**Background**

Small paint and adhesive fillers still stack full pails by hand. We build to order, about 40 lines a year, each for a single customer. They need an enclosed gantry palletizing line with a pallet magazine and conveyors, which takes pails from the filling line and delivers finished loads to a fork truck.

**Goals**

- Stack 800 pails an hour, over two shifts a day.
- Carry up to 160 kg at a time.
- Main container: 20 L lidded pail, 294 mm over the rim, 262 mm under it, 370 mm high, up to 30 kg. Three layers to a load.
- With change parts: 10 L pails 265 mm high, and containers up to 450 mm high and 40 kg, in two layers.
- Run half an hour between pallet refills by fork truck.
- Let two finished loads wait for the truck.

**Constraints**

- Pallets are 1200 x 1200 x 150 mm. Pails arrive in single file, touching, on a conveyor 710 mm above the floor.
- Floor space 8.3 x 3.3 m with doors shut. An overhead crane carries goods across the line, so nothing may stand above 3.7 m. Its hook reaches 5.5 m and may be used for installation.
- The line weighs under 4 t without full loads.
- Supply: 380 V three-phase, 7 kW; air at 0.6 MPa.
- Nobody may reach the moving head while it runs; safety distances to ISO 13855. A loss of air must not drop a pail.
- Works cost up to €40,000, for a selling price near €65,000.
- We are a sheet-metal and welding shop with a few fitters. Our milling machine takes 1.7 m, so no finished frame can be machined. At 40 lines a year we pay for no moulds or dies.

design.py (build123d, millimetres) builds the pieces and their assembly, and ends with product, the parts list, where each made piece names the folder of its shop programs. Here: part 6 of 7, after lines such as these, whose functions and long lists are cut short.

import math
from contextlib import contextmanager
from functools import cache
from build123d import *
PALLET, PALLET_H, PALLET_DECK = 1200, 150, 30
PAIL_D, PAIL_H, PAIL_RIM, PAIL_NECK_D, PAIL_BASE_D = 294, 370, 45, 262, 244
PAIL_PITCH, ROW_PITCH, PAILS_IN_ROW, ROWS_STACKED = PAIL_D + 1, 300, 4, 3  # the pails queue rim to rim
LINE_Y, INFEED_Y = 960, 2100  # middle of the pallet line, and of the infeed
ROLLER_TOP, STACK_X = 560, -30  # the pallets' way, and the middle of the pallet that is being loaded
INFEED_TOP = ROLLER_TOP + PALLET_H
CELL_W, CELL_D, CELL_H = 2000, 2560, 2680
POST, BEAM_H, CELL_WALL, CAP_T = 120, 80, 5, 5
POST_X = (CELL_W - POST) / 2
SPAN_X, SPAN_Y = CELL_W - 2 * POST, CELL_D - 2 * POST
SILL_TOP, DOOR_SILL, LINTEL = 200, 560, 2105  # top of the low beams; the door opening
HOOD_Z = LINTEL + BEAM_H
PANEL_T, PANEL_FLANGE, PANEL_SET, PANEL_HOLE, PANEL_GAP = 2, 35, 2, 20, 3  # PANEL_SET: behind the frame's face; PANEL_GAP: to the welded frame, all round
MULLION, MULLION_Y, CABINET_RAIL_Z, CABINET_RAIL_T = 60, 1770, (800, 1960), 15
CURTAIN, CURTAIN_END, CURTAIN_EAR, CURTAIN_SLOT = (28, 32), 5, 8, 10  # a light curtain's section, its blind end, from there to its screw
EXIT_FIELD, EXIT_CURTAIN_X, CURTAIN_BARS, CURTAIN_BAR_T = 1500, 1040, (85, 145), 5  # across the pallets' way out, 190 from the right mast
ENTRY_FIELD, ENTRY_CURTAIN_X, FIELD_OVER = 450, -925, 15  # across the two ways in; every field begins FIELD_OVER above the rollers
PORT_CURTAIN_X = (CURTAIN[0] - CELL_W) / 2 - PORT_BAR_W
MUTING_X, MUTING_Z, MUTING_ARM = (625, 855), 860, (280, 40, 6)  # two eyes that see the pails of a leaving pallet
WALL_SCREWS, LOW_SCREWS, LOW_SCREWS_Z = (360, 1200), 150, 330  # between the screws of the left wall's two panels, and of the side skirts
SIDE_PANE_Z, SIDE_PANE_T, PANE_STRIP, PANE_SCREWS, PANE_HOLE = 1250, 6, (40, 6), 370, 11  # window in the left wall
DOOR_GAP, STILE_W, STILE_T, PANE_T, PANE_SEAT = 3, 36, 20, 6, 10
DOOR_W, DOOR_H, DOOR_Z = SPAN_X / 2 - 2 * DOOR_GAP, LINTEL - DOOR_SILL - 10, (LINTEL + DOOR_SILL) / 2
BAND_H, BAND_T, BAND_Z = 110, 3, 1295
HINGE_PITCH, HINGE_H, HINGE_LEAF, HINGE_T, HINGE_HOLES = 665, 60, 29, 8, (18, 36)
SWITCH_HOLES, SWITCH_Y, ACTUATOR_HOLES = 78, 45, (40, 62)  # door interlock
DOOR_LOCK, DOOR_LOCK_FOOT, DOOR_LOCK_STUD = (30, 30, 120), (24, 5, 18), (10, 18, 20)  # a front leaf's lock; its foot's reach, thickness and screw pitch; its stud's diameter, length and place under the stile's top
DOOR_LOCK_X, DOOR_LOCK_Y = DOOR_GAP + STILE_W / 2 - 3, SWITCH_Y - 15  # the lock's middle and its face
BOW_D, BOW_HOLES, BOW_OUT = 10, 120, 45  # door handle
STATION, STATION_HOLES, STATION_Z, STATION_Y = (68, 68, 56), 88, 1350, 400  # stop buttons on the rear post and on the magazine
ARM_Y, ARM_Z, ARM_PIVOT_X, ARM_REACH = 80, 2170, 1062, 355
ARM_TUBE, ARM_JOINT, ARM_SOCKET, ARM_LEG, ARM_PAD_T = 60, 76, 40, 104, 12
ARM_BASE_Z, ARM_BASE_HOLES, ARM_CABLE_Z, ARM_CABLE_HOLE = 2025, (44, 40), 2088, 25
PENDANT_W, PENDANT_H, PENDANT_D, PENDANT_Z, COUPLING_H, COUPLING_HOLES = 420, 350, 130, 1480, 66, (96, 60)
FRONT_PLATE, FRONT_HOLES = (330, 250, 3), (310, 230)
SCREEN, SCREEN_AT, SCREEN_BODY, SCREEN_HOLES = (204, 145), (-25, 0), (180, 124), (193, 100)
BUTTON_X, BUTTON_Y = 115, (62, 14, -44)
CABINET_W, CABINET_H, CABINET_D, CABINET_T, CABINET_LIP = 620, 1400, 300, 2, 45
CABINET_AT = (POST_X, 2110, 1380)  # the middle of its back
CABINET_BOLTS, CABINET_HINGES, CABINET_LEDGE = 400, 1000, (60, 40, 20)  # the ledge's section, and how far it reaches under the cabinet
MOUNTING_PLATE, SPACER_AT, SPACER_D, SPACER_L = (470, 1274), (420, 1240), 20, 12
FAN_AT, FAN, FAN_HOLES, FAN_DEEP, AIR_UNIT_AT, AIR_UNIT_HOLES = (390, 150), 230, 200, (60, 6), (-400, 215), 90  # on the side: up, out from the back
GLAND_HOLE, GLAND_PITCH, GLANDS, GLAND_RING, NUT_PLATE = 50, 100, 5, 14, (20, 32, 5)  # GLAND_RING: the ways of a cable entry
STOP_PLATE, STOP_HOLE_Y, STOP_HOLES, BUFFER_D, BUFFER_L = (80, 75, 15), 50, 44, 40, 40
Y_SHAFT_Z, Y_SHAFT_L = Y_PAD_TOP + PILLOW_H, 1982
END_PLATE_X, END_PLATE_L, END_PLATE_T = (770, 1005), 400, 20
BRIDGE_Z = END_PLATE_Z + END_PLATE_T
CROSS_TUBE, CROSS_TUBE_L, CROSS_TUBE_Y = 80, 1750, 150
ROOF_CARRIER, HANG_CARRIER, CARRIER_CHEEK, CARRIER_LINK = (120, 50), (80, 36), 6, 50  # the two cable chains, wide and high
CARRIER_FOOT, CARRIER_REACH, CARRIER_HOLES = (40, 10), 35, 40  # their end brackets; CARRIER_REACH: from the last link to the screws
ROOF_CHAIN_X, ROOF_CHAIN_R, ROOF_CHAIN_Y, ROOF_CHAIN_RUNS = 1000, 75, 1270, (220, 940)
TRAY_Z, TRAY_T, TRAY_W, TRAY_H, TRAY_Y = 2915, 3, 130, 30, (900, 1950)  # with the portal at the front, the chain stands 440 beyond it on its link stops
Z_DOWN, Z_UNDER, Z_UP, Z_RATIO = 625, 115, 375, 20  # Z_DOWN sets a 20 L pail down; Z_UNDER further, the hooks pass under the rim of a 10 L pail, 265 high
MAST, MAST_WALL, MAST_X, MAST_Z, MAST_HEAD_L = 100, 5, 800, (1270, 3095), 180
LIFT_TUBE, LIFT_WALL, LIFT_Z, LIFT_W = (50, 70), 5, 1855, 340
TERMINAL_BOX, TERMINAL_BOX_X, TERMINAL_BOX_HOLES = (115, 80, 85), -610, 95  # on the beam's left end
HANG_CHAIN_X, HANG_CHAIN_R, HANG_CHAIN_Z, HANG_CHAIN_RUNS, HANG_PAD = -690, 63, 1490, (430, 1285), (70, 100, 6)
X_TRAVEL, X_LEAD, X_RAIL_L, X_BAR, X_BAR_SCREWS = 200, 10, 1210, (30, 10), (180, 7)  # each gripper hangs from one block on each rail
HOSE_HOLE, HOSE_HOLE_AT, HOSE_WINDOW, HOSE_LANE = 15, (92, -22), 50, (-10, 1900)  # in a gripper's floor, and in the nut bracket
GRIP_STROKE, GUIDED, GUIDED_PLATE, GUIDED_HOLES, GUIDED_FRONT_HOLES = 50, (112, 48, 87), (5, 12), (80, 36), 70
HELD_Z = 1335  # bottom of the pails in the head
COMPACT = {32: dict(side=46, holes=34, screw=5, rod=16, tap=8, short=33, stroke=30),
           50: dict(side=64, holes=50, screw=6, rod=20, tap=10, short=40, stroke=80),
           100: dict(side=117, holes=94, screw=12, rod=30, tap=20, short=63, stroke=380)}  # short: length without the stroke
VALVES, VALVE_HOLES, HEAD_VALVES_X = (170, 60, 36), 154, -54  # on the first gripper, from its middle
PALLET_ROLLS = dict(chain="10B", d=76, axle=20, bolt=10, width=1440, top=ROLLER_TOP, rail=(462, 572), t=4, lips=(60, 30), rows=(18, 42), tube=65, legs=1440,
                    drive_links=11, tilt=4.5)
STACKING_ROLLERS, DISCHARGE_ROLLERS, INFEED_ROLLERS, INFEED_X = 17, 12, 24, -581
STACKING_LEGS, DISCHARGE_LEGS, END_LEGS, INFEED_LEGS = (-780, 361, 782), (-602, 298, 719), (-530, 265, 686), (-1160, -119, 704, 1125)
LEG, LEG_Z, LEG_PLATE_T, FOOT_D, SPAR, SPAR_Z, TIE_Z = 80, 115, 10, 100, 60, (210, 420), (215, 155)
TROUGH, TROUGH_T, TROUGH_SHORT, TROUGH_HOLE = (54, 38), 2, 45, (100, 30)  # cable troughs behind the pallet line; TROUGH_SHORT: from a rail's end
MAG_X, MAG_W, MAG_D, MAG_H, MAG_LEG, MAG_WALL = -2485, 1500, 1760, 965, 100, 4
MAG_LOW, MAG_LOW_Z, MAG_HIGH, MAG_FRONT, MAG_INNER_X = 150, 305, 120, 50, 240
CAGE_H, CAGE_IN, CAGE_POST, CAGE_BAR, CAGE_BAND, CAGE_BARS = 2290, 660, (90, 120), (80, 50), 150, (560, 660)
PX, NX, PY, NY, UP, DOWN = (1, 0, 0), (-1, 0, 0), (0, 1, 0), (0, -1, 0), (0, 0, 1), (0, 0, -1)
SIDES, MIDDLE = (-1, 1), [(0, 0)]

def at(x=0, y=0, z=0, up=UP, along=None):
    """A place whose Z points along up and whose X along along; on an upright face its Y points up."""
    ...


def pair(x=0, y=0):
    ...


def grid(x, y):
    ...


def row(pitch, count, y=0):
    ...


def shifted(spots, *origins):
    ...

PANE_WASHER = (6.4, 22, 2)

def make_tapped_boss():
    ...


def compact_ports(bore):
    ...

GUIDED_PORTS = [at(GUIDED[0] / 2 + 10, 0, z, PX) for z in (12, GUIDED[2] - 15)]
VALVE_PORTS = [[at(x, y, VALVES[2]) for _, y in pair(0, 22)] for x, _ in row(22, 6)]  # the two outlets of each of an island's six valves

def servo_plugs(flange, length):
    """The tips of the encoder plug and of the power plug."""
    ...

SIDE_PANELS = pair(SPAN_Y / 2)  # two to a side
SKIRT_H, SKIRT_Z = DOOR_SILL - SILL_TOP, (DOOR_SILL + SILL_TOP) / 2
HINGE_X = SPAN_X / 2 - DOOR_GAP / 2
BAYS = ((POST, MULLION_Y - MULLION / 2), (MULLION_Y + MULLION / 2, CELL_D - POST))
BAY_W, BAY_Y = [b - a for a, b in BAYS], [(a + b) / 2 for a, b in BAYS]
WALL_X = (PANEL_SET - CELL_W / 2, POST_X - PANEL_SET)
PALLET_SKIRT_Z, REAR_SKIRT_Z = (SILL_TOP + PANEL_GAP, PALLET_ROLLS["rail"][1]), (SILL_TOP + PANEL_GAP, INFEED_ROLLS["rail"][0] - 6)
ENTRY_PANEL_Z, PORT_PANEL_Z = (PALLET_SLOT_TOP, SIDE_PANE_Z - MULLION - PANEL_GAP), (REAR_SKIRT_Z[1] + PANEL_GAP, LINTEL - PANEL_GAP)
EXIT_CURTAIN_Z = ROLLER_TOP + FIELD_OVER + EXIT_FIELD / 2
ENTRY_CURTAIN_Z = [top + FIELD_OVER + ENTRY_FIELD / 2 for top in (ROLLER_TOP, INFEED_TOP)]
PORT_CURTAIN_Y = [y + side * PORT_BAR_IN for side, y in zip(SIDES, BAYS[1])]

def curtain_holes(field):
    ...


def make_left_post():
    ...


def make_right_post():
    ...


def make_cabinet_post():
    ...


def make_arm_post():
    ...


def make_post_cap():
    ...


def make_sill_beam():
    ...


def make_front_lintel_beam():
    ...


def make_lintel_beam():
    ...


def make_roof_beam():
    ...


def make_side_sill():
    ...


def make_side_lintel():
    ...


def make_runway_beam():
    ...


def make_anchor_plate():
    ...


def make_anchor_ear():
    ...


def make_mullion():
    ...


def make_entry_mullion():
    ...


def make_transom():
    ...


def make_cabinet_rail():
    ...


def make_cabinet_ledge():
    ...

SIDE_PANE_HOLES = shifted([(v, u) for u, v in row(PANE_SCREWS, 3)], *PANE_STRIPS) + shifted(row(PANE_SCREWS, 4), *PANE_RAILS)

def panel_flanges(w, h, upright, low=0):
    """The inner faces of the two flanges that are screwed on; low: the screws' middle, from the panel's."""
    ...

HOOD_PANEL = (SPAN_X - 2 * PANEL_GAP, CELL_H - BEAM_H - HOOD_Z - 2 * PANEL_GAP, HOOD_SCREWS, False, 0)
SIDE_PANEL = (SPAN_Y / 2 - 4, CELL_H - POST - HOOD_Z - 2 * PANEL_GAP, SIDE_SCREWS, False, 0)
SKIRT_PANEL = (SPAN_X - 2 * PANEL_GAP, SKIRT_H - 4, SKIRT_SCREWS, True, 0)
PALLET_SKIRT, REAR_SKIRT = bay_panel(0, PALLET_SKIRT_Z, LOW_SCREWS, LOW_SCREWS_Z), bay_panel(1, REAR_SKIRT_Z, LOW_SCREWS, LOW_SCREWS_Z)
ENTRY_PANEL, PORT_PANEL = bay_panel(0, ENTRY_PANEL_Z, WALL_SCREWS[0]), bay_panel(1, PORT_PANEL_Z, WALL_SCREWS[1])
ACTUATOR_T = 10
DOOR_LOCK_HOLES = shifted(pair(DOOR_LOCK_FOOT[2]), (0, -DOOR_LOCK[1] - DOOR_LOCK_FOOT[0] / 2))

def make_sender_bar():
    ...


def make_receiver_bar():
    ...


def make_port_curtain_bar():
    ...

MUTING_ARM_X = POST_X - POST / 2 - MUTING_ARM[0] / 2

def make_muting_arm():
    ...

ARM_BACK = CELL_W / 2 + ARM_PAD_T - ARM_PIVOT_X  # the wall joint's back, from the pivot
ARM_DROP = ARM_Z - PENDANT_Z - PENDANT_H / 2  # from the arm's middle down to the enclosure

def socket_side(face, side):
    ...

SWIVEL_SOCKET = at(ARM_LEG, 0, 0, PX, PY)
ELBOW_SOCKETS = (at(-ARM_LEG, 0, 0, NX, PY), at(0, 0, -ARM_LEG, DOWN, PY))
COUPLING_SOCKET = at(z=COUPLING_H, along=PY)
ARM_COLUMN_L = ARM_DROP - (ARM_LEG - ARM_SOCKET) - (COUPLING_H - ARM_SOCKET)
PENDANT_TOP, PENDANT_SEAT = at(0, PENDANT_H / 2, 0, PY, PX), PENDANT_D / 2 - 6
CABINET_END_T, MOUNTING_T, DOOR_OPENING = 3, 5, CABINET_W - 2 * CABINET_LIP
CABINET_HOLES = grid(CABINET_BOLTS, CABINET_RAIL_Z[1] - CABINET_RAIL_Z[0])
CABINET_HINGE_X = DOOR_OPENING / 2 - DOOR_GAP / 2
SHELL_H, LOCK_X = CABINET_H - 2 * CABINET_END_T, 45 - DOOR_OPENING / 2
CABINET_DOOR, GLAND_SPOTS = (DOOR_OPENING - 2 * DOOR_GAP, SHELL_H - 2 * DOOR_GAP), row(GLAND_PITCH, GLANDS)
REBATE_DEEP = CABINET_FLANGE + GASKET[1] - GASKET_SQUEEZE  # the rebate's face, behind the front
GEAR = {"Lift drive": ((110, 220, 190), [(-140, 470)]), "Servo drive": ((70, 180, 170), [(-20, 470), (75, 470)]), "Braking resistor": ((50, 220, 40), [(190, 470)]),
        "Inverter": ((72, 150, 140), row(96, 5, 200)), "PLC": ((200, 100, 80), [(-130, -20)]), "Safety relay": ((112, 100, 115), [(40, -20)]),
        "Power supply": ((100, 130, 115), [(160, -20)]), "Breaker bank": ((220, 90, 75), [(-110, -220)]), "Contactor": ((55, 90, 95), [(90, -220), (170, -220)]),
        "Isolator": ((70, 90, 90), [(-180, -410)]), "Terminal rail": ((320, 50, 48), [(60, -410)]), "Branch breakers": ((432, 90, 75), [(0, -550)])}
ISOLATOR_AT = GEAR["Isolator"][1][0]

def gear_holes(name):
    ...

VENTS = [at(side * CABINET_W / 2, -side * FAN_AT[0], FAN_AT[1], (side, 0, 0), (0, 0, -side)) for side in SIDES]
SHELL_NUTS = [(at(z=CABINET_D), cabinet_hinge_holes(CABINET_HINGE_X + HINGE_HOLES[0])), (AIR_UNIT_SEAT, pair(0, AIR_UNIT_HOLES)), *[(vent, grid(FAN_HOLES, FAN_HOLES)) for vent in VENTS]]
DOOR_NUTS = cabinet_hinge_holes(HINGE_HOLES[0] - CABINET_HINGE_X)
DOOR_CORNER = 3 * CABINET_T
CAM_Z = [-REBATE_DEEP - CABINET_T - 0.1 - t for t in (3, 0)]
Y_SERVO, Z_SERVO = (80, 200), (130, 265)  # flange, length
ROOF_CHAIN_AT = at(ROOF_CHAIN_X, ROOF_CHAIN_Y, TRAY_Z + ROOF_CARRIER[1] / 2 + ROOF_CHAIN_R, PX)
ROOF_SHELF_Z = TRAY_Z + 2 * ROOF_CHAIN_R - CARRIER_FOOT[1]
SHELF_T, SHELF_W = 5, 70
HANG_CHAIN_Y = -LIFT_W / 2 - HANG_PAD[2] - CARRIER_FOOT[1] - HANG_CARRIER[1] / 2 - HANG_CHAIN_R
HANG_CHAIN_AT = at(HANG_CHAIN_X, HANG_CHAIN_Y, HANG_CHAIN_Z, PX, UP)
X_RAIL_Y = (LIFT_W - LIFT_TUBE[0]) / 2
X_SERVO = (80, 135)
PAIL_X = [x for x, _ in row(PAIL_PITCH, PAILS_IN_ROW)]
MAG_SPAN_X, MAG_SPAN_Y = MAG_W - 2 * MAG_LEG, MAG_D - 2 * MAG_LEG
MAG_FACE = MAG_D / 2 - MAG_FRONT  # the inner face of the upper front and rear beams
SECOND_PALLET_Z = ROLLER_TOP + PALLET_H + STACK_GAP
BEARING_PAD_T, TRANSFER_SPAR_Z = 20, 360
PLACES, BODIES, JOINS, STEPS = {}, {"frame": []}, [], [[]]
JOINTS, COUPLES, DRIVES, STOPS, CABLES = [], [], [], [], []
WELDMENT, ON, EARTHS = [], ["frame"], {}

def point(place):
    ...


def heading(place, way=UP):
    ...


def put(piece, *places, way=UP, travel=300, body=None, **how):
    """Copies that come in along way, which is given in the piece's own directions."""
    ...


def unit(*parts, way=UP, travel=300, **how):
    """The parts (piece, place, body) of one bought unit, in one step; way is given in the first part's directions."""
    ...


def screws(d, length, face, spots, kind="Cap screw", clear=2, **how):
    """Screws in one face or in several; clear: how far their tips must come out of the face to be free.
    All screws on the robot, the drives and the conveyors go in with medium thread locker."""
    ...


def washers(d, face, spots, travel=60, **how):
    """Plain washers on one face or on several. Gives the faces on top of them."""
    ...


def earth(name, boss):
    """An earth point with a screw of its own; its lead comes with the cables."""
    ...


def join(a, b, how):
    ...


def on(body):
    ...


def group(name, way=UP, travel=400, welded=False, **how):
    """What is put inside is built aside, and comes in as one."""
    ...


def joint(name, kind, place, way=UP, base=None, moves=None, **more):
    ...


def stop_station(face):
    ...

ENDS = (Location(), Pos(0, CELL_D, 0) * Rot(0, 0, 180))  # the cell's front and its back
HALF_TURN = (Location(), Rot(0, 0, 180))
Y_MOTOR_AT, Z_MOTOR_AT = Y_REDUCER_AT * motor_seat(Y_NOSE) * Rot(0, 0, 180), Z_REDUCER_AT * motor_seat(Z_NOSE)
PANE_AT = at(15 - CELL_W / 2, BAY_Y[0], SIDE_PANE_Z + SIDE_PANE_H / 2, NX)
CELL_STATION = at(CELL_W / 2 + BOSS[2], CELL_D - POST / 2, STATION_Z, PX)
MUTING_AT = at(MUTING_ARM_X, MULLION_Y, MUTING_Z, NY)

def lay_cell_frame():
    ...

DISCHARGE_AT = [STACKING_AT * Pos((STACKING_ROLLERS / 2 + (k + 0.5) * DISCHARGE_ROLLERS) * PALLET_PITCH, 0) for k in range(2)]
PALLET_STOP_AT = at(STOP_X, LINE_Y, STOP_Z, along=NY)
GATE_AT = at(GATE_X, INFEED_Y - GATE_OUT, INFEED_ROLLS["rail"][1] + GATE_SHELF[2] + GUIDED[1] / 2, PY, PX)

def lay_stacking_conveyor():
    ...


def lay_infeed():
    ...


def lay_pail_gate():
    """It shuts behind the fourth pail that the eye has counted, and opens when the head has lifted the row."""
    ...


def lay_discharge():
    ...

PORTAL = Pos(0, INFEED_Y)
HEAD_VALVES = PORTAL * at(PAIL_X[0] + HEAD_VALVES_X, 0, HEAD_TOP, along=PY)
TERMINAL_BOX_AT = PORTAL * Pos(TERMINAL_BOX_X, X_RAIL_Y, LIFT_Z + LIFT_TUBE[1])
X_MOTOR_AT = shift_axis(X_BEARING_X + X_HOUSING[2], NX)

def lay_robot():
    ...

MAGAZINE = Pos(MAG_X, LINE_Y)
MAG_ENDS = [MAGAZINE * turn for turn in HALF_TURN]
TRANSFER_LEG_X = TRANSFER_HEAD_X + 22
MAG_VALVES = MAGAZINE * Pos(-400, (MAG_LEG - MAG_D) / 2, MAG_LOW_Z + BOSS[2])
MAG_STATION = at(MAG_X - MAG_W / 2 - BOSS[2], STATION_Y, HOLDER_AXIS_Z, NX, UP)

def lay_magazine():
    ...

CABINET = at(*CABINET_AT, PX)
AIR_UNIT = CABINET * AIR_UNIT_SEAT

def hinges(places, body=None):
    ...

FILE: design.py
def lay_cabinet():
    ends = [CABINET * at(0, side * SHELL_H / 2, CABINET_D / 2, (0, side, 0), PX) for side in SIDES]
    vents, door = [CABINET * vent for vent in VENTS], CABINET * at(0, 0, CABINET_D, DOWN, NX)
    boss, door_boss, lock = CABINET * Pos(150, 30 - SHELL_H / 2, CABINET_T), door * Pos(-190, -540, CABINET_T), CABINET * Pos(LOCK_X, 0, CABINET_D)
    with group("cabinet", PX, 500):
        with group("cabinet body", welded=True):
            put("Cabinet shell", CABINET)
            put("Nut plate", *[CABINET * face * at(u, v, -CABINET_T, DOWN) for face, spots in SHELL_NUTS for u, v in spots], travel=20)
            put("Spacer", *[CABINET * Pos(u, v, CABINET_T) for u, v in grid(*SPACER_AT)], travel=60)
            put("Tapped boss", boss, travel=60)
            rebate, = put("Cabinet rebate", CABINET * Pos(0, 0, CABINET_D - REBATE_DEEP - CABINET_T), way=PY, travel=CABINET_H)
            plates = put("Cabinet end", *ends)
        gasket, = put("Door gasket", CABINET * Pos(0, 0, CABINET_D - REBATE_DEEP), travel=60)
        join(gasket, rebate, "glue")
        earth("cabinet", boss)
        for end, name in zip(ends, plates):
            for ring in put("Cable gland", *[end * Pos(spot) for spot in GLAND_SPOTS], travel=20):
                join(ring, name, "snap")
        for piece, vent in zip(("Outlet filter", "Filter fan"), vents):
            put(piece, vent, travel=80)
            screws(5, 20, vent * Pos(0, 0, 12), grid(FAN_HOLES, FAN_HOLES))
        put("Air service unit", AIR_UNIT, travel=100)
        screws(5, 12, AIR_UNIT * Pos(0, 0, 4), pair(0, AIR_UNIT_HOLES))
    screws(8, 16, washers(8, CABINET * Pos(0, 0, CABINET_T), CABINET_HOLES), CABINET_HOLES)
    face = CABINET * Pos(0, 0, CABINET_T + SPACER_L + MOUNTING_T)
    with group("switchgear", PX, 400):
        put("Mounting plate", face * Pos(0, 0, -MOUNTING_T))
        for name, (_, spots) in GEAR.items():
            put(name, *[face * Pos(spot) for spot in spots])
            screws(5, 8, face * Pos(0, 0, 3), shifted(gear_holes(name), *spots))
    screws(8, 16, face, grid(*SPACER_AT))
    with on("cabinet door"), group("cabinet door", PX, 100):
        with group("cabinet door leaf", welded=True):
            leaf, = put("Cabinet door", door)
            put("Nut plate", *[door * Pos(u, v, CABINET_T) for u, v in DOOR_NUTS], travel=20)
            put("Door corner", *[door * Pos(spot) for spot in grid(*(size - DOOR_CORNER for size in CABINET_DOOR))], travel=30)
            put("Tapped boss", door_boss, travel=20)
        earth("cabinet door", door_boss)
        latch = unit(("Cabinet lock", lock), ("Lock spindle", lock, "cabinet lock"), travel=40)
        put("Isolator handle", CABINET * Pos(*ISOLATOR_AT, CABINET_D), travel=40)
        put("Button nut", *[CABINET * at(*spot, CABINET_D - CABINET_T, DOWN) for spot in ((LOCK_X, 0), ISOLATOR_AT)], travel=40)
        put("Lock cam", lock, way=DOWN, travel=20, body="cabinet lock")
        screws(6, 10, lock * at(z=CAM_Z[0], up=DOWN), MIDDLE, body="cabinet lock")
    pins = [CABINET * at(CABINET_HINGE_X, v, CABINET_D, along=NX) for _, v in pair(0, CABINET_HINGES)]
    hinges(pins, "cabinet door")
    joint("cabinet door", "hinge", pins[0] * Pos(0, 0, HINGE_T), NY, range=[0, 180])
    joint("cabinet lock", "hinge", lock, base="cabinet door", range=[-90, 0], holds_by=latch)
    STOPS.append({"joint": "cabinet door", "at": 0, "between": [leaf, gasket]})


ARM = Pos(ARM_PIVOT_X, ARM_Y, ARM_Z)
PENDANT_AT = at(ARM_PIVOT_X + ARM_REACH, ARM_Y, PENDANT_Z, NY)


def lay_screen_arm():
    elbow, coupling = ARM * Pos(ARM_REACH, 0), ARM * Pos(ARM_REACH, 0, -ARM_DROP)

    def lock(socket):
        screws(6, 12, socket_side(socket, -1), MIDDLE)  # through the tube's wall
        put("Set screw", socket_side(socket, 1) * Pos(0, 0, ARM_TUBE / 2 + 8 - ARM_JOINT / 2), travel=20)

    join(put("Post grommet", at(POST_X, POST - CELL_WALL, ARM_CABLE_Z, PY), travel=20)[0], "Arm post-1", "snap")
    join(put("Cable sleeve", at(CELL_W / 2 - CELL_WALL, ARM_Y, ARM_CABLE_Z, PX), travel=30)[0], "Arm pad-1", "press")
    swivel = unit(("Wall joint", ARM), ("Swivel elbow", ARM, "screen arm"), way=PX, travel=100)
    screws(6, 20, ARM * at(ARM_BACK + 10, 0, ARM_BASE_Z - ARM_Z, PX), grid(*ARM_BASE_HOLES))
    joint("screen arm", "hinge", ARM, range=[-90, 0], holds_by=swivel)
    with on("screen arm"):
        put("Arm beam", ARM * Pos(ARM_REACH / 2, 0), way=PX)
        lock(ARM * SWIVEL_SOCKET)
        put("Arm elbow", elbow, way=PX)
        lock(elbow * ELBOW_SOCKETS[0])
        put("Arm column", elbow * at(0, 0, ARM_SOCKET - ARM_LEG - ARM_COLUMN_L / 2, NY, UP), way=NX)
        lock(elbow * ELBOW_SOCKETS[1])
        with group("pendant", DOWN, 200):
            corners = [PENDANT_AT * Pos(u, v) * Rot(0, 0, turn) for (u, v), turn in zip(grid(PENDANT_W, PENDANT_H), (180, 90, 270, 0))]
            unit(("Pendant", PENDANT_AT), *[("Pendant corner", c) for c in corners], *[("Pendant handle", PENDANT_AT * turn * Pos(PENDANT_W / 2, 0)) for turn in HALF_TURN])
            put("Arm coupling", coupling)
            screws(6, 16, coupling * Pos(0, 0, 8), grid(*COUPLING_HOLES))
            back = PENDANT_AT * Pos(0, 0, PENDANT_SEAT)
            front = back * Pos(0, 0, FRONT_PLATE[2])
            with group("operating panel", NY, 150):
                put("Front plate", back)
                join(*unit(("Touchscreen", front * Pos(SCREEN_AT)), ("Display", front * Pos(SCREEN_AT[0], 2, 6)), travel=60), "glue")
                screws(4, 8, back * at(*SCREEN_AT, 0, DOWN), grid(*SCREEN_HOLES))
                for name, y in zip(("Start button", "Stop button", "Emergency stop"), BUTTON_Y):
                    put(name, front * Pos(BUTTON_X, y), travel=60)
                    put("Button nut", back * at(BUTTON_X, y, 0, DOWN), travel=60)
            screws(4, 10, front, grid(*FRONT_HOLES))
        lock(coupling * COUPLING_SOCKET)


def fit_panel(piece, sizes, places, **how):
    """A panel and its shims go in from outside; it is screwed on from inside."""
    w, h, pitch, upright, low = sizes
    put(piece, *places, way=DOWN, travel=40, **how)
    flanges = [place * flange for place in places for flange in panel_flanges(w, h, upright, low)]
    put("Panel shim", *[flange * Pos(u, v, -PANEL_T - PANEL_GAP) for flange in flanges for u, v in pair(pitch)], way=NY, travel=40)
    for flange in flanges:
        screws(5, 12, flange, pair(pitch), path=[heading(flange, (0, 0, 50)), heading(flange, (0, 120, 0))])


def fit_curtain(which, field, x, faces, bar, z):
    """A sender and its receiver between two faces across Y, each standing bar off its face."""
    for piece, y, way in zip(("sender", "receiver"), faces, (PY, NY)):
        stick = at(x, y, z, way, UP) * Pos(0, 0, bar)
        put(f"{which} {piece}", stick, path=[[math.copysign(300, x), 0, 0]])
        screws(5, 8, stick * Pos(0, 0, 3), curtain_holes(field), clear=CURTAIN[1])


def wall(side, bay, z):
    return at(WALL_X[side > 0], BAY_Y[bay], sum(z) / 2, (-side, 0, 0))


def lay_right_wall():
    fit_panel("Exit skirt", PALLET_SKIRT, [wall(1, 0, PALLET_SKIRT_Z)], path=[[-300, 0, 0]])
    fit_panel("Rear bay skirt", REAR_SKIRT, [wall(1, 1, REAR_SKIRT_Z)], path=[[-300, 0, 0]])


def lay_left_wall():
    fit_panel("Entry skirt", PALLET_SKIRT, [wall(-1, 0, PALLET_SKIRT_Z)], path=[[-300, 0, 0]])
    fit_panel("Rear bay skirt", REAR_SKIRT, [wall(-1, 1, REAR_SKIRT_Z)], path=[[-60, 0, 0], [0, 900, 0]])
    fit_panel("Entry panel", ENTRY_PANEL, [wall(-1, 0, ENTRY_PANEL_Z)])
    fit_panel("Port panel", PORT_PANEL, [wall(-1, 1, PORT_PANEL_Z)], path=[[-60, 0, 0], [0, 0, 500]])
    fit_curtain("Entry", ENTRY_FIELD, PORT_CURTAIN_X, PORT_CURTAIN_Y, 0, ENTRY_CURTAIN_Z[1])
    put("Side pane", PANE_AT, travel=100)
    put("Pane washer", *[PANE_AT * Pos(u, v, SIDE_PANE_T) for u, v in SIDE_PANE_HOLES], travel=40)
    screws(6, 16, PANE_AT * Pos(0, 0, SIDE_PANE_T + PANE_WASHER[2]), SIDE_PANE_HOLES, clear=20)


def lay_hood_and_skirts():
    fit_panel("Hood panel", HOOD_PANEL, [end * at(0, PANEL_SET, HOOD_Z + PANEL_GAP + HOOD_PANEL[1] / 2, PY) for end in ENDS])
    fit_panel("Skirt", SKIRT_PANEL, [end * at(0, PANEL_SET, SKIRT_Z, PY) for end in ENDS])
    fit_panel("Hood side panel", SIDE_PANEL, [end * at(WALL_X[0], CELL_D / 2 + u, HOOD_Z + PANEL_GAP + SIDE_PANEL[1] / 2, PX) for end in ENDS for u, _ in SIDE_PANELS])


def lay_curtains():
    fit_curtain("Curtain", EXIT_FIELD, EXIT_CURTAIN_X, BAYS[0], CURTAIN_BAR_T, EXIT_CURTAIN_Z)
    fit_curtain("Entry", ENTRY_FIELD, ENTRY_CURTAIN_X, BAYS[0], 0, ENTRY_CURTAIN_Z[0])
    put("Photo-eye", *[MUTING_AT * Pos(x - MUTING_ARM_X, 0, MUTING_ARM[2]) for x in MUTING_X], travel=55)
    stop_station(CELL_STATION)


def lay_doors():
    for end, which, prefix in zip(ENDS, ("front", "rear"), ("", "Rear ")):
        if which == "front":
            seats = [end * at(x, DOOR_LOCK_Y, LINTEL, DOWN) for x, _ in pair(2 * DOOR_LOCK_X)]
            sensors = put("Door lock", *seats, travel=60)
            screws(5, 12, [seat * Pos(0, 0, DOOR_LOCK_FOOT[1]) for seat in seats], DOOR_LOCK_HOLES)
        else:
            switch = end * at(0, SWITCH_Y, LINTEL, DOWN)
            sensors = 2 * put("Door switch", switch, travel=60)
            screws(5, 16, switch * Pos(0, 0, 8), pair(SWITCH_HOLES))
        for side, hand, sensor in zip(SIDES, ("left", "right"), sensors):
            name, leaf = f"{which} {hand} door", end * at(side * HINGE_X, 0, DOOR_Z, NY, (-side, 0, 0))
            inside = leaf * Pos((DOOR_GAP + DOOR_W) / 2, 0, -STILE_T / 2)  # the leaf's middle
            with on(name), group(name, heading(leaf), 100):
                pane, = put("Door pane", inside * Pos(0, 0, -PANE_T / 2))
                for piece, edge in (("hinge stile", -1), ("meeting stile", 1)):
                    stile_at = inside * at(edge * (DOOR_W - STILE_W) / 2, along=(0, edge, 0))
                    join(put((prefix + piece).capitalize(), stile_at, way=NY, travel=40)[0], pane, "glue")
                put((prefix + "door handle").capitalize(), stile_at * Pos(0, 0, STILE_T / 2), travel=40)
                screws(5, 30, stile_at * at(z=-STILE_T / 2, up=DOWN), pair(BOW_HOLES))
                join(put("Door band", inside * Pos(0, side * (DOOR_Z - BAND_Z), PANE_T / 2), travel=40)[0], pane, "glue")
                back = end * at(side * (DOOR_GAP + STILE_W / 2 - 3), STILE_T, DOOR_Z + DOOR_H / 2, PY, DOWN)
                actuator, = put("Door lock stud" if which == "front" else "Door actuator", back, travel=40)
                screws(5, 16, back * Pos(0, 0, ACTUATOR_T - 6), [(x, 0) for x in ACTUATOR_HOLES])
            hinges([leaf * Pos(0, u) for u, _ in row(HINGE_PITCH, 3)], name)
            joint(name, "hinge", leaf * Pos(0, 0, HINGE_T), NY, range=[0, 180])
            STOPS.append({"joint": name, "at": 0, "between": [actuator, sensor]})


def pail(place, body=None, **how):
    return unit(("Pail", place, body), ("Pail lid", place * Pos(0, 0, PAIL_H - PAIL_RIM + 18), body), **how)[0]


ROW_Y = [LINE_Y + y for y, _ in row(ROW_PITCH, PALLET // ROW_PITCH)]


def lay_loads():
    """Pallets in the magazine and in the cell, three rows on the pallet, and the fourth in the head."""
    pallet, = put("Pallet", Pos(STACK_X, LINE_Y, ROLLER_TOP), path=[[0, 0, 220], [1800, 0, 0]])
    for y in ROW_Y[:ROWS_STACKED]:
        for x in PAIL_X:
            join(pail(Pos(STACK_X + x, y, INFEED_TOP), travel=400), pallet, "rests")
    for k, x in enumerate(PAIL_X, 1):
        fingers = {name: [0, side * GRIP_STROKE, 0] for side, end in zip(SIDES, ("front", "rear")) for name in BODIES[f"{end} finger {k}"]}
        held = pail(PORTAL * Pos(x, 0, HELD_Z), f"pail {k}", way=DOWN, travel=200, aside=fingers)
        joint(f"pail {k}", "slide", PORTAL * Pos(x, 0, HELD_Z), base="head", range=[-Z_DOWN, 0], after={f"{end} finger {k}": GRIP_STROKE for end in ("front", "rear")}, comes_out=True,
              holds_by=[next(name for name in fingers if name.startswith("Claw")), held])
    drawn_back = {name: [0, side * COMPACT[50]["stroke"], 0] for side, end in zip(SIDES, ("front", "rear")) for name in BODIES[f"{end} holder"]}
    put("Pallet", MAGAZINE * Pos(0, 0, ROLLER_TOP), travel=1900, body="next pallet", aside=drawn_back)
    stack = [put("Pallet", MAGAZINE * Pos(0, 0, SECOND_PALLET_Z + k * PALLET_H), travel=1700, body="stack", aside=drawn_back)[0] for k in range(3)]
    for lower, upper in zip(stack, stack[1:]):
        join(upper, lower, "rests")
    joint("next pallet", "slide", MAGAZINE * Pos(0, 0, ROLLER_TOP), PX, range=[0, PALLET], loose=True)
    joint("stack", "slide", MAGAZINE * Pos(0, 0, SECOND_PALLET_Z), range=[0, CAGE_H - SECOND_PALLET_Z], loose=True, after={f"{end} holder": -COMPACT[50]["stroke"] for end in ("front", "rear")})


# ======== Cables and hoses ========

BLUE_HOSE, BLACK_HOSE, POWER, ENCODER, SIGNAL, EARTH = "#2a62b0 plastic", "black plastic", "#26262a plastic", "#2f4a38 plastic", "#55575a plastic", "#9aa52c plastic"
GEAR_X = CABINET_AT[0] + CABINET_T + SPACER_L + MOUNTING_T  # the mounting plate's face
RISER_X, DROP_Z = CABINET_AT[0] + CABINET_D / 2, CABINET_AT[2] - CABINET_H / 2 - 60  # under the cabinet the cables cross to the troughs at DROP_Z
TROUGH_Y, TROUGH_Z = LINE_Y + PALLET_ROLLS["width"] / 2, PALLET_ROLLS["rail"][0] + TROUGH_T
OPENING_Y, RIM_Z, UNDER_Z, BESIDE_LEG = TROUGH_Y + 30, TROUGH_Z + TROUGH[1] + 20, SPAR_Z[1] + 20, LEG / 2 + 7  # a cable that leaves a trough is clipped to a spar at UNDER_Z
CHAIN_LANES = {"Z power": -25, "Z encoder": -13.5, "X encoder": -4.5, "X power": 5.5, "valves": 15.5, "air": 26}  # side by side in both cable chains
SENSOR_LANES, SENSOR_LAYER = (-10, -5, 0, 5, 10), -10.5  # the thin sensor cables lie inside of them
TAKEN = {}


def cable(d, finish, *way):
    """A cable along a list of corners (x, y, z), which it rounds at four diameters or at a fourth number. A body's name stands before its corners."""
    corners, body, through = [], "frame", []
    for item in way:
        if isinstance(item, str):
            body = item
        elif not corners or (Vector(*item[:3]) - corners[-1][1]).length > 0.5:
            corners.append((body, Vector(*item[:3]), item[3] if len(item) > 3 else 4 * d))
    legs = [b[1] - a[1] for a, b in zip(corners, corners[1:])]
    for k, (body, corner, r) in enumerate(corners):
        before, after = legs[max(k - 1, 0)], legs[min(k, len(legs) - 1)]
        trim = min(r * math.tan(math.radians(before.get_angle(after)) / 2), before.length / (1 + (k > 1)) - 0.5, after.length / (1 + (k < len(legs) - 1)) - 0.5)
        for leg, along in ((before, -trim), (after, trim))[:1 + (trim > 0.5)]:
            through.append([body, [round(c, 1) for c in corner + leg.normalized() * along], [round(c, 3) + 0 for c in leg.normalized()]])
    CABLES.append({"d": d, "finish": finish, "through": through})


def lead(place, out):
    """A plug or port, and the first corner in front of it."""
    return [point(place), point(place * Pos(0, 0, out))]


def take(room):
    """Counts the cables that share a terminal row, a grommet or a trough."""
    TAKEN[room] = TAKEN.get(room, -1) + 1
    return TAKEN[room]


def terminal(name, k=0):
    """The next free terminal on the front of a unit in the cabinet, and the corner in the wiring space before it."""
    (w, h, deep), spots = GEAR[name]
    n, ways = take((name, k)), min(int(w // 16), 12)
    y, z = CABINET_AT[1] + spots[k][0] + (n % ways - (ways - 1) / 2) * 15, CABINET_AT[2] + spots[k][1] + (n // ways - 1) * h / 6
    return [(GEAR_X + deep, y, z), (GEAR_X + deep + 45, y, z)]


def gland(name, k, side, spot):
    """From a unit in the cabinet out through a grommet in its top (side 1) or bottom. Gives the corners, and where the cable stands outside."""
    start, turn = terminal(name, k), math.radians(60 * take((side, spot)))
    x, y = RISER_X + GLAND_RING * math.cos(turn), CABINET_AT[1] + GLAND_SPOTS[spot][0] + GLAND_RING * math.sin(turn)
    front, end = GEAR_X + 240, CABINET_AT[2] + side * (CABINET_H / 2 - 60)
    return [start[0], (front, *start[1][1:]), (front, start[1][1], end), (x, y, end)], x, y


def from_cabinet(name, spot, k=0):
    start, x, y = gland(name, k, -1, spot)
    return [*start, (x, y, DROP_Z)]


def trough_lane(toward, motor=False):
    """The next free place (y, z) in the troughs to one side of the cabinet. The motors' cables lie at the back, apart from the rest."""
    n = take(("trough", toward, motor))
    return (TROUGH_Y + TROUGH[0] - 7, TROUGH_Z + 5 + 9 * n) if motor else (TROUGH_Y + 17 + 5.5 * (n % 5), TROUGH_Z + 5 + 8 * (n // 5))


def in_troughs(d, finish, start, *way):
    """From under the cabinet along the troughs, and up over the rim or down through an opening to the way given."""
    (x, _, _), (out_x, out_y, _) = start[-1], way[0]
    toward = math.copysign(1, out_x - x)
    y, z = trough_lane(toward, finish == POWER)
    cable(d, finish, *start, (x, y, DROP_Z), (x, y, z), *[(out_x - 100 * toward, y, z)] * (abs(out_x - x) > 200), (out_x, out_y, z), *way)


def chain_bend(place, r, u, start):
    """The corners of a cable that follows a cable chain's bend at radius r in lane u, from its run on -Y (start -1) or on +Y."""
    corner = Vector(0, start * r / math.cos(math.pi / 8), u)
    return [(*point(place * Pos(corner.rotate(Axis.Z, start * 45 * (k + 0.5)))), r) for k in range(4)]


def roof_chain(u, v=0):
    return ["roof chain", *chain_bend(ROOF_CHAIN_AT, ROOF_CHAIN_R + v, u, -1), "portal"]


def onto_tray(y, u, v=0):
    """Up behind the tray, outside the portal's end plate, and along it into the roof chain."""
    x, riser, z, mouth = ROOF_CHAIN_X + u, ROOF_CHAIN_X + TRAY_W / 2 + u, TRAY_Z + 9 - v, ROOF_CHAIN_Y + ROOF_CHAIN_RUNS[0] + 2 * CARRIER_REACH
    return [(riser, y, HOOD_Z + 250), (riser, y, z), (x, TRAY_Y[1] - 120, z), (x, mouth + 120, z), (x, mouth, TRAY_Z + ROOF_CARRIER[1] / 2 - v), *roof_chain(u, v)]


def up_to_roof(name, k, spot, u, v=0):
    start, x, y = gland(name, k, 1, spot)
    return [*start, (x, y, HOOD_Z), *onto_tray(y, u, v)]


BRIDGE_TOP, ROOF_CHAIN_TOP = BRIDGE_Z + CROSS_TUBE + SHELF_T + 8, ROOF_SHELF_Z + CARRIER_FOOT[1] + ROOF_CARRIER[1] / 2
BEAM_TOP, FRONT_TUBE_Y = LIFT_Z + LIFT_TUBE[1], INFEED_Y - X_RAIL_Y


def down_to_bridge(u, v=0):
    """From the roof chain's moving end, inside of the tray, onto the rear cross tube."""
    x, y, z, top = ROOF_CHAIN_X + u, INFEED_Y + CROSS_TUBE_Y + u, BRIDGE_TOP - v, ROOF_CHAIN_TOP + v
    return [(x, y + 75, top), (MAST_X - v, y + 75, top), (MAST_X - v, y + 75, z), (MAST_X - 150, y, z)]


def down_to_lift(u, v=0):
    """Across the portal, through the hanging chain and over its pad to the lifting beam's front tube."""
    x, z, r, y, crest = HANG_CHAIN_X + u, BRIDGE_TOP - v + 15, HANG_CHAIN_R + v, INFEED_Y + HANG_CHAIN_Y, BEAM_TOP + 100 - v
    bridge = [(x + 100, INFEED_Y + CROSS_TUBE_Y + u, z - 15), (x + 100, INFEED_Y - 110, z - 15), (x, INFEED_Y - 240, z), (x, y - r, z)]
    return [*down_to_bridge(u, v), *bridge, "hanging chain", *chain_bend(PORTAL * HANG_CHAIN_AT, r, u, 1), "lift", (x, y + r, crest), (x + 60, FRONT_TUBE_Y - u / 2, crest)]


def lay_robot_cables():
    for (name, d, finish), plug in zip((("Z encoder", 7, ENCODER), ("Z power", 12, POWER)), servo_plugs(*Z_SERVO)):
        u, (tip, over) = CHAIN_LANES[name], lead(Z_MOTOR_AT * plug, 45)
        cable(d, finish, *up_to_roof("Lift drive", 0, 1, u), (ROOF_CHAIN_X + u, tip[1], ROOF_CHAIN_TOP), (MAST_X, tip[1], ROOF_CHAIN_TOP), (MAST_X - 80, tip[1], over[2]), over, tip)
    for (name, d, finish), plug in zip((("X encoder", 7, ENCODER), ("X power", 9, POWER)), servo_plugs(*X_SERVO)):
        u, (tip, over) = CHAIN_LANES[name], lead(X_MOTOR_AT * plug, 45)
        y, z = FRONT_TUBE_Y - u, BEAM_TOP + d / 2 + 0.5
        cable(d, finish, *up_to_roof("Servo drive", 0, 1, u), *down_to_lift(u), (HANG_CHAIN_X + 180, y, z), (tip[0] - 150, y, z), (tip[0], y, over[2]), over, tip)
    for n, (name, d, finish) in enumerate((("air", 10, BLUE_HOSE), ("valves", 7, SIGNAL))):  # a loop lets the head shift
        u, (tip, over), (outlet, beside) = CHAIN_LANES[name], lead(HEAD_VALVES * at(-VALVE_HOLES / 2, 18 * SIDES[n], 14), 116 + 12 * n), lead(AIR_UNIT * at(-68, 10, 35, NX), 45)
        start = up_to_roof("PLC", 0, 1, u) if name == "valves" else [outlet, beside, (*beside[:2], HOOD_Z), *onto_tray(TRAY_Y[1] + 60, u)]
        z, loop = over[2], HEAD_VALVES.position.X + X_TRAVEL - 10
        cable(d, finish, *start, *down_to_lift(u), (HANG_CHAIN_X + 200, FRONT_TUBE_Y, z), (loop, FRONT_TUBE_Y, z), (loop, over[1], z), "head", over, tip)
    for (d, finish), plug in zip(((7, ENCODER), (10, POWER)), servo_plugs(*Y_SERVO)):
        (start, x, y), (tip, behind) = gland("Servo drive", 1, 1, 3), lead(Y_MOTOR_AT * plug, 30 + 2 * d)
        cable(d, finish, *start, (x, y, CELL_H - 40 - d), (x, behind[1], CELL_H - 40 - d), (behind[0] + 8 * d, behind[1], CELL_H - 40 - d), (behind[0] + 8 * d, *behind[1:]), behind, tip)

    tails = [lead(place * at(z=-26, up=DOWN), 20) for place in PLACES["Limit sensor"]]
    for k, (tail, bend) in enumerate(tails[:3]):  # travel: clipped to the runway beam, under the chain tray
        (start, x, y), face, low, z = gland("PLC", 0, 1, 3), CELL_W / 2 + 3, CELL_H - 80 - 5 * k, Y_SHAFT_Z + 70
        cable(4, SIGNAL, *start, (x, y, low), (face, y, low), (face, bend[1], low), (face, bend[1], z), (*bend[:2], z), bend, tail)
    for u, (tail, bend) in zip(SENSOR_LANES, tails[3:6]):  # lift: down in front of the masts
        way, z, y, front = down_to_bridge(u, SENSOR_LAYER), BRIDGE_TOP + 40, INFEED_Y - CROSS_TUBE_Y + u, INFEED_Y - END_PLATE_L / 2 - 20
        beside = INFEED_Y - MAST / 2 - STOP_PLATE[1] - 10
        drop = [(bend[0], front, bend[2])] if bend[2] > CELL_H else [(bend[0], front, CELL_H), (bend[0], beside, CELL_H - 100), (bend[0], beside, bend[2])]
        cable(4, SIGNAL, *up_to_roof("PLC", 0, 2, u, SENSOR_LAYER), *way, (u, *way[-1][1:]), (u, y, z), (bend[0], y, z), (bend[0], front, z), *drop, bend, tail)
    for side, u, (tail, bend) in zip(SIDES, SENSOR_LANES[3:], tails[6:]):  # shift: to the terminal box, and from there along the rear tube
        gland_in, before = lead(TERMINAL_BOX_AT * at(15 + 12 * side, -TERMINAL_BOX[1] / 2, 45, NY), 80)
        gland_out, beside = lead(TERMINAL_BOX_AT * at(TERMINAL_BOX[0] / 2, 12 * side, 20, PX), 30)
        cable(4, SIGNAL, *up_to_roof("PLC", 0, 2, u, SENSOR_LAYER), *down_to_lift(u, SENSOR_LAYER), before, gland_in)
        cable(4, SIGNAL, "lift", gland_out, beside, (beside[0] + 50, beside[1], BEAM_TOP + 3), (bend[0] - 80, beside[1], BEAM_TOP + 3), (bend[0], beside[1], BEAM_TOP + 25), (*bend[:2], BEAM_TOP + 25), bend, tail)

def lay_hoses():
    """Two hoses to each cylinder: a valve for each pail's fingers, and one for two pressers.
    Hoses that share a valve branch at a Y-piece, and the reed switches' leads run beside them; neither is drawn."""
    finger_places = PLACES["Guided cylinder"][-2 * PAILS_IN_ROW:]
    for k, (presser, *fingers) in enumerate(zip(PLACES["Presser cylinder"], finger_places[::2], finger_places[1::2])):
        for port in range(2):
            ways, out = [(4 + k // 2, lead(presser * compact_ports(32)[port], 32 - 9 * port))], HOSE_HOLE_AT[0] - GUIDED_PORTS[0].position.X + 3.2 * SIDES[port]
            for finger in fingers:
                ways.append((k, lead(finger * GUIDED_PORTS[port], out) + lead(finger * GUIDED_PORTS[0], out)[1:] * port))
            for valve, way in ways:
                (layer, lane), start, drop = divmod(2 * valve + port, 4), point(HEAD_VALVES * VALVE_PORTS[valve][port]), way[-1]
                y, z = INFEED_Y + HOSE_LANE[0] + 7 * (lane - 1.5), HOSE_LANE[1] + 7 * (layer - 1)
                bundle = [(PAIL_X[0] + 20, y, z), (drop[0] - 70, y, z)] * (k > 0)  # between the tubes, over the pressers and through the nut bracket
                cable(6, BLACK_HOSE, "head", start, (*start[:2], z), *bundle, (*drop[:2], z), *way[::-1])
    valve_port = lambda valve, port: point(MAG_VALVES * VALVE_PORTS[valve][port])
    bearer = MAG_X - MAG_SPAN_X / 2 - 10  # the lines to and from the troughs lie along the left bearer's edge
    for port in range(2):
        z, front = MAG_LOW_Z + 95 + 12 * port, LINE_Y - MAG_FACE + 90 + 12 * port
        for valve, cylinder in enumerate(PLACES["Lift cylinder"]):
            start, (tip, bend) = valve_port(valve, port), lead(cylinder * compact_ports(100)[port], 50 + 14 * port)
            cable(10, BLACK_HOSE, start, (*start[:2], z), (bend[0], front, z), (bend[0], bend[1] - 200, z), (bend[0], bend[1] - 100 * (1 - port), bend[2]), bend, tip)
        for valve, (end, cylinder) in enumerate(zip(MAG_ENDS, PLACES["Holder cylinder"]), 2):
            start, (tip, bend) = valve_port(valve, port), lead(cylinder * compact_ports(50)[port], 30)
            x, y, low = point(end * Pos(10 * port - MAG_SPAN_X / 2 + 12, 12 + 12 * port - MAG_FACE, MAG_H - MAG_HIGH + 12))
            cable(6, BLACK_HOSE, start, (*start[:2], z + 14), *[(x, front, z + 14)] * (valve - 2), (x, y, z + 14), (x, y, low), (bend[0], y, low) if port else (bend[0], bend[1], low), bend, tip)
        x, low, spar, under = bearer - 6 + 7 * port, MAG_LOW_Z + 14, STACKING_LEGS[1] + BESIDE_LEG, SPAR_Z[1] - 8 * port
        (stop_tip, stop), (gate_tip, gate) = (lead(cylinder * GUIDED_PORTS[port], 30 + 9 * port) for cylinder in (PALLET_STOP_AT, GATE_AT))
        for n, way in enumerate(([(spar, OPENING_Y, under), (spar, stop[1], under), (spar, *stop[1:]), stop, stop_tip], [(gate[0], OPENING_Y, gate[2]), gate, gate_tip])):
            start, (y, lane), out = valve_port(4 + n, port), trough_lane(-1), way[0][0]
            cable(6, BLACK_HOSE, start, (*start[:2], z), (start[0], front, z), (x, front + 100, low + 7 * n), (x, OPENING_Y, low + 7 * n), (x, OPENING_Y, lane), (x + 100, y, lane), (out - 100, y, lane), (out, OPENING_Y, lane), *way)
    outlet, beside = lead(AIR_UNIT * at(-68, -10, 35, NX), 45)
    past_curtain = (EXIT_CURTAIN_X + CURTAIN[0] / 2 + 12, beside[1], DROP_Z)
    for d, finish, start, x, y in ((7, SIGNAL, from_cabinet("PLC", 1), bearer + 6, 14), (10, BLUE_HOSE, [outlet, beside, past_curtain], bearer - 4, -14)):
        tip, bend = lead(MAG_VALVES * at(-VALVES[0] / 2, y, 7, NX), 100 - y)
        in_troughs(d, finish, start, (x, OPENING_Y, MAG_LOW_Z + d / 2), (x, bend[1] + 200, MAG_LOW_Z + d / 2), bend, tip)


def lay_earth_leads():
    """The mains cable's earth goes to the terminal rail's bar. Each motor's earth core carries it on to that motor's frame."""
    start, (tip, bend) = terminal("Terminal rail"), lead(EARTHS["cabinet"], 40)
    cable(5, EARTH, *start, (start[1][0], *bend[1:]), bend, tip)
    start, (tip, bend), low = terminal("Terminal rail"), lead(EARTHS["cabinet door"], 40), CABINET_AT[2] - CABINET_H / 2 + 50
    cable(5, EARTH, *start, (*start[1][:2], low), (start[1][0] + 100, start[1][1], low), "cabinet door", (start[1][0] + 100, *bend[1:]), bend, tip)  # it hangs in a loop, for the door's whole swing
    a, b = terminal("Isolator"), terminal("Terminal rail")
    cable(5, EARTH, a[0], (GEAR_X + 165, *a[1][1:]), (GEAR_X + 165, *b[1][1:]), b[0])
    (start, x, y), (tip, bend) = gland("Terminal rail", 0, -1, 4), lead(EARTHS["cell"], 100)
    cable(5, EARTH, *start, (x, y, bend[2]), bend, tip)
    for name, motor in zip(("stacking", "infeed", "discharge", "end"), PLACES["Gearmotor"] + PLACES["End gearmotor"]):
        (box, beside), (tip, bend) = lead(motor * at(42, 82, -265, PX), 88), lead(EARTHS[name], 60)
        cable(5, EARTH, box, beside, (*beside[:2], bend[2]), tip)
    cable(5, EARTH, *lead(PLACES["Transfer gearmotor"][0] * at(-165, -30, 100), 50), *lead(EARTHS["magazine"], 60)[::-1])


def lay_conveyor_cables():
    spars = [STACKING_LEGS[1], INFEED_X + INFEED_LEGS[2], DISCHARGE_AT[0].position.X + DISCHARGE_LEGS[1], DISCHARGE_AT[1].position.X + END_LEGS[1]]
    through_floor = lambda x, y: [(x, OPENING_Y, UNDER_Z), (x, y, UNDER_Z)]
    over_rim = lambda x, y, out=130, z=UNDER_Z: [(x, OPENING_Y, RIM_Z), (x, TROUGH_Y + out, RIM_Z), (x, TROUGH_Y + out, z), (x, y, z)]
    for k, (spar, motor) in enumerate(zip(spars, PLACES["Gearmotor"] + PLACES["End gearmotor"])):
        tip, bend = lead(motor * at(0, 82, -310, DOWN), 160)
        in_troughs(9, POWER, from_cabinet("Inverter", 3, k), *(over_rim if bend[1] > TROUGH_Y else through_floor)(spar + BESIDE_LEG, bend[1]), bend, tip)
    (tip, bend), spar = lead(PLACES["Transfer gearmotor"][0] * at(-190, -50, 100), 50), MAG_X + TRANSFER_LEG_X - BESIDE_LEG
    in_troughs(9, POWER, from_cabinet("Inverter", 3, 4), *over_rim(spar, bend[1], -40, TRANSFER_SPAR_Z), (*bend[:2], TRANSFER_SPAR_Z), bend, tip)

    stacking, full, count, _, _, end, magazine = (lead(eye * at(z=-46, up=DOWN), 48)[::-1] for eye in PLACES["Photo-eye"])
    under_beam = lambda x, y: [(x, OPENING_Y, MAG_H - MAG_HIGH - 3), (x, y, MAG_H - MAG_HIGH - 3)]
    for (bend, tail), way in ((stacking, through_floor(spars[0] + BESIDE_LEG + 8, stacking[0][1])), (full, over_rim(INFEED_X + INFEED_LEGS[3] - BESIDE_LEG, full[0][1])),
                              (count, over_rim(INFEED_X + INFEED_LEGS[1] + BESIDE_LEG, count[0][1])), (magazine, under_beam(MAG_X - MAG_W / 2 + 55, magazine[0][1]))):
        in_troughs(5, SIGNAL, from_cabinet("Terminal rail", 2), *way, (*bend[:2], way[-1][2]), bend, tail)
    in_troughs(5, SIGNAL, from_cabinet("Terminal rail", 2), *end)
    tip, bend = lead(MAG_STATION * at(-STATION[0] / 2, 0, STATION[2] / 2, NX), 29)
    in_troughs(5, SIGNAL, from_cabinet("Safety relay", 1), *under_beam(MAG_X - MAG_W / 2 + 45, bend[1]), bend, tip)


def lay_safety_cables():
    plug = lambda name, k, field: point(PLACES[name][k] * Pos(-field / 2 - CURTAIN_END, 0, 20))
    sill, inside = SILL_TOP + 3, POST - CELL_W / 2 + 20  # the far sticks' cables are clipped to the sills
    (start, x, y), tip = gland("Safety relay", 0, -1, 0), plug("Curtain sender", 0, EXIT_FIELD)
    cable(5, SIGNAL, *start, (x, y, LOW_SCREWS_Z), (POST_X + 35, y, sill), (POST_X + 35, tip[1], sill), (POST_X + 35, tip[1], UNDER_Z), (*tip[:2], RIM_Z), tip)
    for tip in (plug("Curtain receiver", 0, EXIT_FIELD), plug("Entry receiver", 0, ENTRY_FIELD)):
        in_troughs(5, SIGNAL, from_cabinet("Safety relay", 0), tip)
    tip = plug("Entry sender", 0, ENTRY_FIELD)
    low = [(inside, MULLION_Y, RIM_Z), (inside, MULLION_Y, sill), (tip[0], MULLION_Y - 150, sill), (*tip[:2], sill)]
    in_troughs(5, SIGNAL, from_cabinet("Safety relay", 0), (inside, OPENING_Y, RIM_Z), *low, tip)
    for n, name in enumerate(("Entry sender", "Entry receiver")):  # the pails' curtain: along the outside of the wall
        tip, x = plug(name, 1, ENTRY_FIELD), PORT_CURTAIN_X + 15 * n
        in_troughs(5, SIGNAL, from_cabinet("Safety relay", 0), (x, OPENING_Y, RIM_Z), (*tip[:2], RIM_Z), tip)
    for n, eye in enumerate(PLACES["Photo-eye"][3:5]):  # muting
        (tail, bend), x = lead(eye * at(z=-46, up=DOWN), 30 + 8 * n), MUTING_X[1]
        in_troughs(5, SIGNAL, from_cabinet("Safety relay", 1), (x, OPENING_Y, RIM_Z), (x, bend[1], RIM_Z), (x, *bend[1:]), bend, tail)
    (start, x, y), (tip, bend) = gland("Safety relay", 0, 1, 4), lead(CELL_STATION * at(-STATION[0] / 2, 0, STATION[2] / 2, NX), 30)
    cable(5, SIGNAL, *start, (x, y, LINTEL + 25), (*bend[:2], LINTEL + 25), bend, tip)
    side, under = CELL_W / 2 + 27, LINTEL - 10  # along the right side's lintel
    for end, inward, spot, off in zip(ENDS, (1, -1), (0, 4), (DOOR_LOCK_X, 0)):
        (start, x, y), (tip, bend) = gland("Safety relay", 0, 1, spot), lead(end * at(off, SWITCH_Y + 15, under - 10, PY), 40)
        clear = bend[1] + 60 * inward
        cable(5, SIGNAL, *start, (x, y, LINTEL + 25), (side, y - 30 * inward, LINTEL + 25), (side, clear + 25 * inward, LINTEL + 25), (side, clear, under), (SPAN_X / 2 - 40, clear, under),
              (SPAN_X / 2 - 100, bend[1], under), (60, bend[1], under), bend, tip)
    right, left = (lead(at(x, SWITCH_Y + 15, under - 40, PY), 25) for x in (DOOR_LOCK_X, -DOOR_LOCK_X))
    cable(5, SIGNAL, *right, *left[::-1])  # the two front locks are in series


def lay_arm_cables():
    """The screen's cable and the emergency stop's lie side by side along the right lintel and through the arm."""
    drop, side = ARM_PIVOT_X + ARM_REACH, CELL_W / 2 + 15
    ends = (lead(PLACES["Touchscreen"][0] * at(-SCREEN_AT[0], 0, -36, DOWN), 35), lead(PLACES["Emergency stop"][0] * at(z=-48, up=DOWN), 25))
    for name, d, off, (tip, bend) in zip(("PLC", "Safety relay"), (9, 5), (3, -4), ends):
        (start, x, under), y, z = gland(name, 0, 1, 0), ARM_Y + off, ARM_CABLE_Z + off
        cable(d, SIGNAL, *start, (x, under, LINTEL + 35 + off), (side, under - 150, LINTEL + 35 + off), (side, 420, LINTEL + 35 + off), (side, 320, z), (POST_X, 220, z), (POST_X, y, z),
              (ARM_PIVOT_X, y, z), "screen arm", (ARM_PIVOT_X, y, ARM_Z + off), (drop, y, ARM_Z + off), (drop, y, PENDANT_Z + 110), (bend[0], bend[1], PENDANT_Z + 60), bend, tip)
    for name, y_button in zip(("Start button", "Stop button"), BUTTON_Y):
        cable(4, SIGNAL, "screen arm", *lead(PLACES[name][0] * at(z=-48, up=DOWN), 25), *lead(PLACES["Touchscreen"][0] * at(70, y_button / 2, -36, DOWN), 37)[::-1])


def lay_cabinet_wiring():
    drives = [("Lift drive", 0), ("Servo drive", 0), ("Servo drive", 1)]
    inverters = [("Inverter", k) for k in range(len(GEAR["Inverter"][1]))]
    isolator, breakers, branches, supply, plc, relay, terminals = ((name, 0) for name in ("Isolator", "Breaker bank", "Branch breakers", "Power supply", "PLC", "Safety relay", "Terminal rail"))
    contactors, in_series = [("Contactor", k) for k in range(2)], lambda d, *units: [(a, b, d) for a, b in zip(units, units[1:])]
    mains = in_series(10, isolator, breakers, *contactors, branches) + [(branches, fed, 10 if fed == drives[0] else 7) for fed in drives + inverters] + [(breakers, supply, 7), (drives[0], ("Braking resistor", 0), 7)]
    control = [(supply, terminals, 6), (supply, plc, 5), (supply, relay, 5), (plc, terminals, 9), (plc, relay, 5)] + in_series(5, plc, *drives) + in_series(5, plc, *inverters) + [(relay, switched, 5) for switched in contactors + drives]
    for finish, wires in ((POWER, mains), (SIGNAL, control)):
        for one, other, d in wires:
            a, b = terminal(*one), terminal(*other)
            front = max(a[1][0], b[1][0], GEAR_X + 165)
            cable(d, finish, a[0], (front, *a[1][1:]), (front, *b[1][1:]), b[0])
    a, (tip, bend) = terminal("Power supply"), lead(PLACES["Filter fan"][0] * at(84, 0, -FAN_DEEP[0], DOWN), 25)
    cable(4, SIGNAL, a[0], (bend[0], *a[1][1:]), (*bend[:2], a[1][2]), bend, tip)
    for name, spot, u in (("Safety relay", 1, -40), ("Terminal rail", 2, -15)):  # the dump valve, and the pressure switch
        (start, x, y), (tip, bend) = gland(name, 0, -1, spot), lead(AIR_UNIT * at(u, -28, 35, NY), 380)
        cable(5, SIGNAL, *start, (x, y, bend[2]), bend, tip)


def lay_cables():
    back = CELL_D + 300  # the works' mains and air arrive from behind
    start, x, y = gland("Isolator", 0, -1, 4)
    cable(12, POWER, *start, (x, y, 6), (x + 120, y + 200, 6), (x + 120, back, 6))
    inlet, beside = lead(AIR_UNIT * at(68, 0, 35, PX), 60)
    cable(12, BLUE_HOSE, inlet, beside, (*beside[:2], 6), (beside[0], back, 6))
    lay_earth_leads()
    lay_cabinet_wiring()
    lay_robot_cables()
    lay_conveyor_cables()
    lay_safety_cables()
    lay_arm_cables()
    lay_hoses()


def lay_out():
    lay_cell_frame()
    lay_right_wall()
    lay_stacking_conveyor()
    lay_infeed()
    lay_pail_gate()
    lay_curtains()
    lay_left_wall()
    lay_robot()
    lay_hood_and_skirts()
    lay_discharge()
    lay_magazine()
    lay_cabinet()
    lay_screen_arm()
    lay_doors()
    lay_loads()
    lay_cables()


if __name__ == "__main__":
    lay_out()
    assembly = Compound(children=[
        *[place * make_side_sill() for place in PLACES["Side sill"]],  # Side sill
        *[place * make_left_post() for place in PLACES["Left post"]],  # Left post
        *[place * make_right_post() for place in PLACES["Right post"]],  # Right post
        *[place * make_sill_beam() for place in PLACES["Sill beam"]],  # Sill beam
        *[place * make_arm_post() for place in PLACES["Arm post"]],  # Arm post
        *[place * make_cabinet_post() for place in PLACES["Cabinet post"]],  # Cabinet post
        *[place * make_post_cap() for place in PLACES["Post cap"]],  # Post cap
        *[place * make_front_lintel_beam() for place in PLACES["Front lintel beam"]],  # Front lintel beam
        *[place * make_lintel_beam() for place in PLACES["Lintel beam"]],  # Lintel beam
        *[place * make_roof_beam() for place in PLACES["Roof beam"]],  # Roof beam
        *[place * make_side_lintel() for place in PLACES["Side lintel"]],  # Side lintel
        *[place * make_runway_beam() for place in PLACES["Runway beam"]],  # Runway beam
        *[place * make_mullion() for place in PLACES["Mullion"]],  # Mullion
        *[place * make_entry_mullion() for place in PLACES["Entry mullion"]],  # Entry mullion
        *[place * make_transom() for place in PLACES["Transom"]],  # Transom
        *[place * make_cabinet_rail() for place in PLACES["Cabinet rail"]],  # Cabinet rail
        *[place * make_cabinet_ledge() for place in PLACES["Cabinet ledge"]],  # Cabinet ledge
        *[place * make_sender_bar() for place in PLACES["Sender bar"]],  # Sender bar
        *[place * make_receiver_bar() for place in PLACES["Receiver bar"]],  # Receiver bar
        *[place * make_port_curtain_bar() for place in PLACES["Port curtain bar"]],  # Port curtain bar
        *[place * make_muting_arm() for place in PLACES["Muting arm"]],  # Muting arm
        *[place * make_tapped_boss() for place in PLACES["Tapped boss"]],  # Tapped boss
        *[place * make_anchor_plate() for place in PLACES["Anchor plate"]],  # Anchor plate
        *[place * make_anchor_ear() for place in PLACES["Anchor ear"]],  # Anchor ear
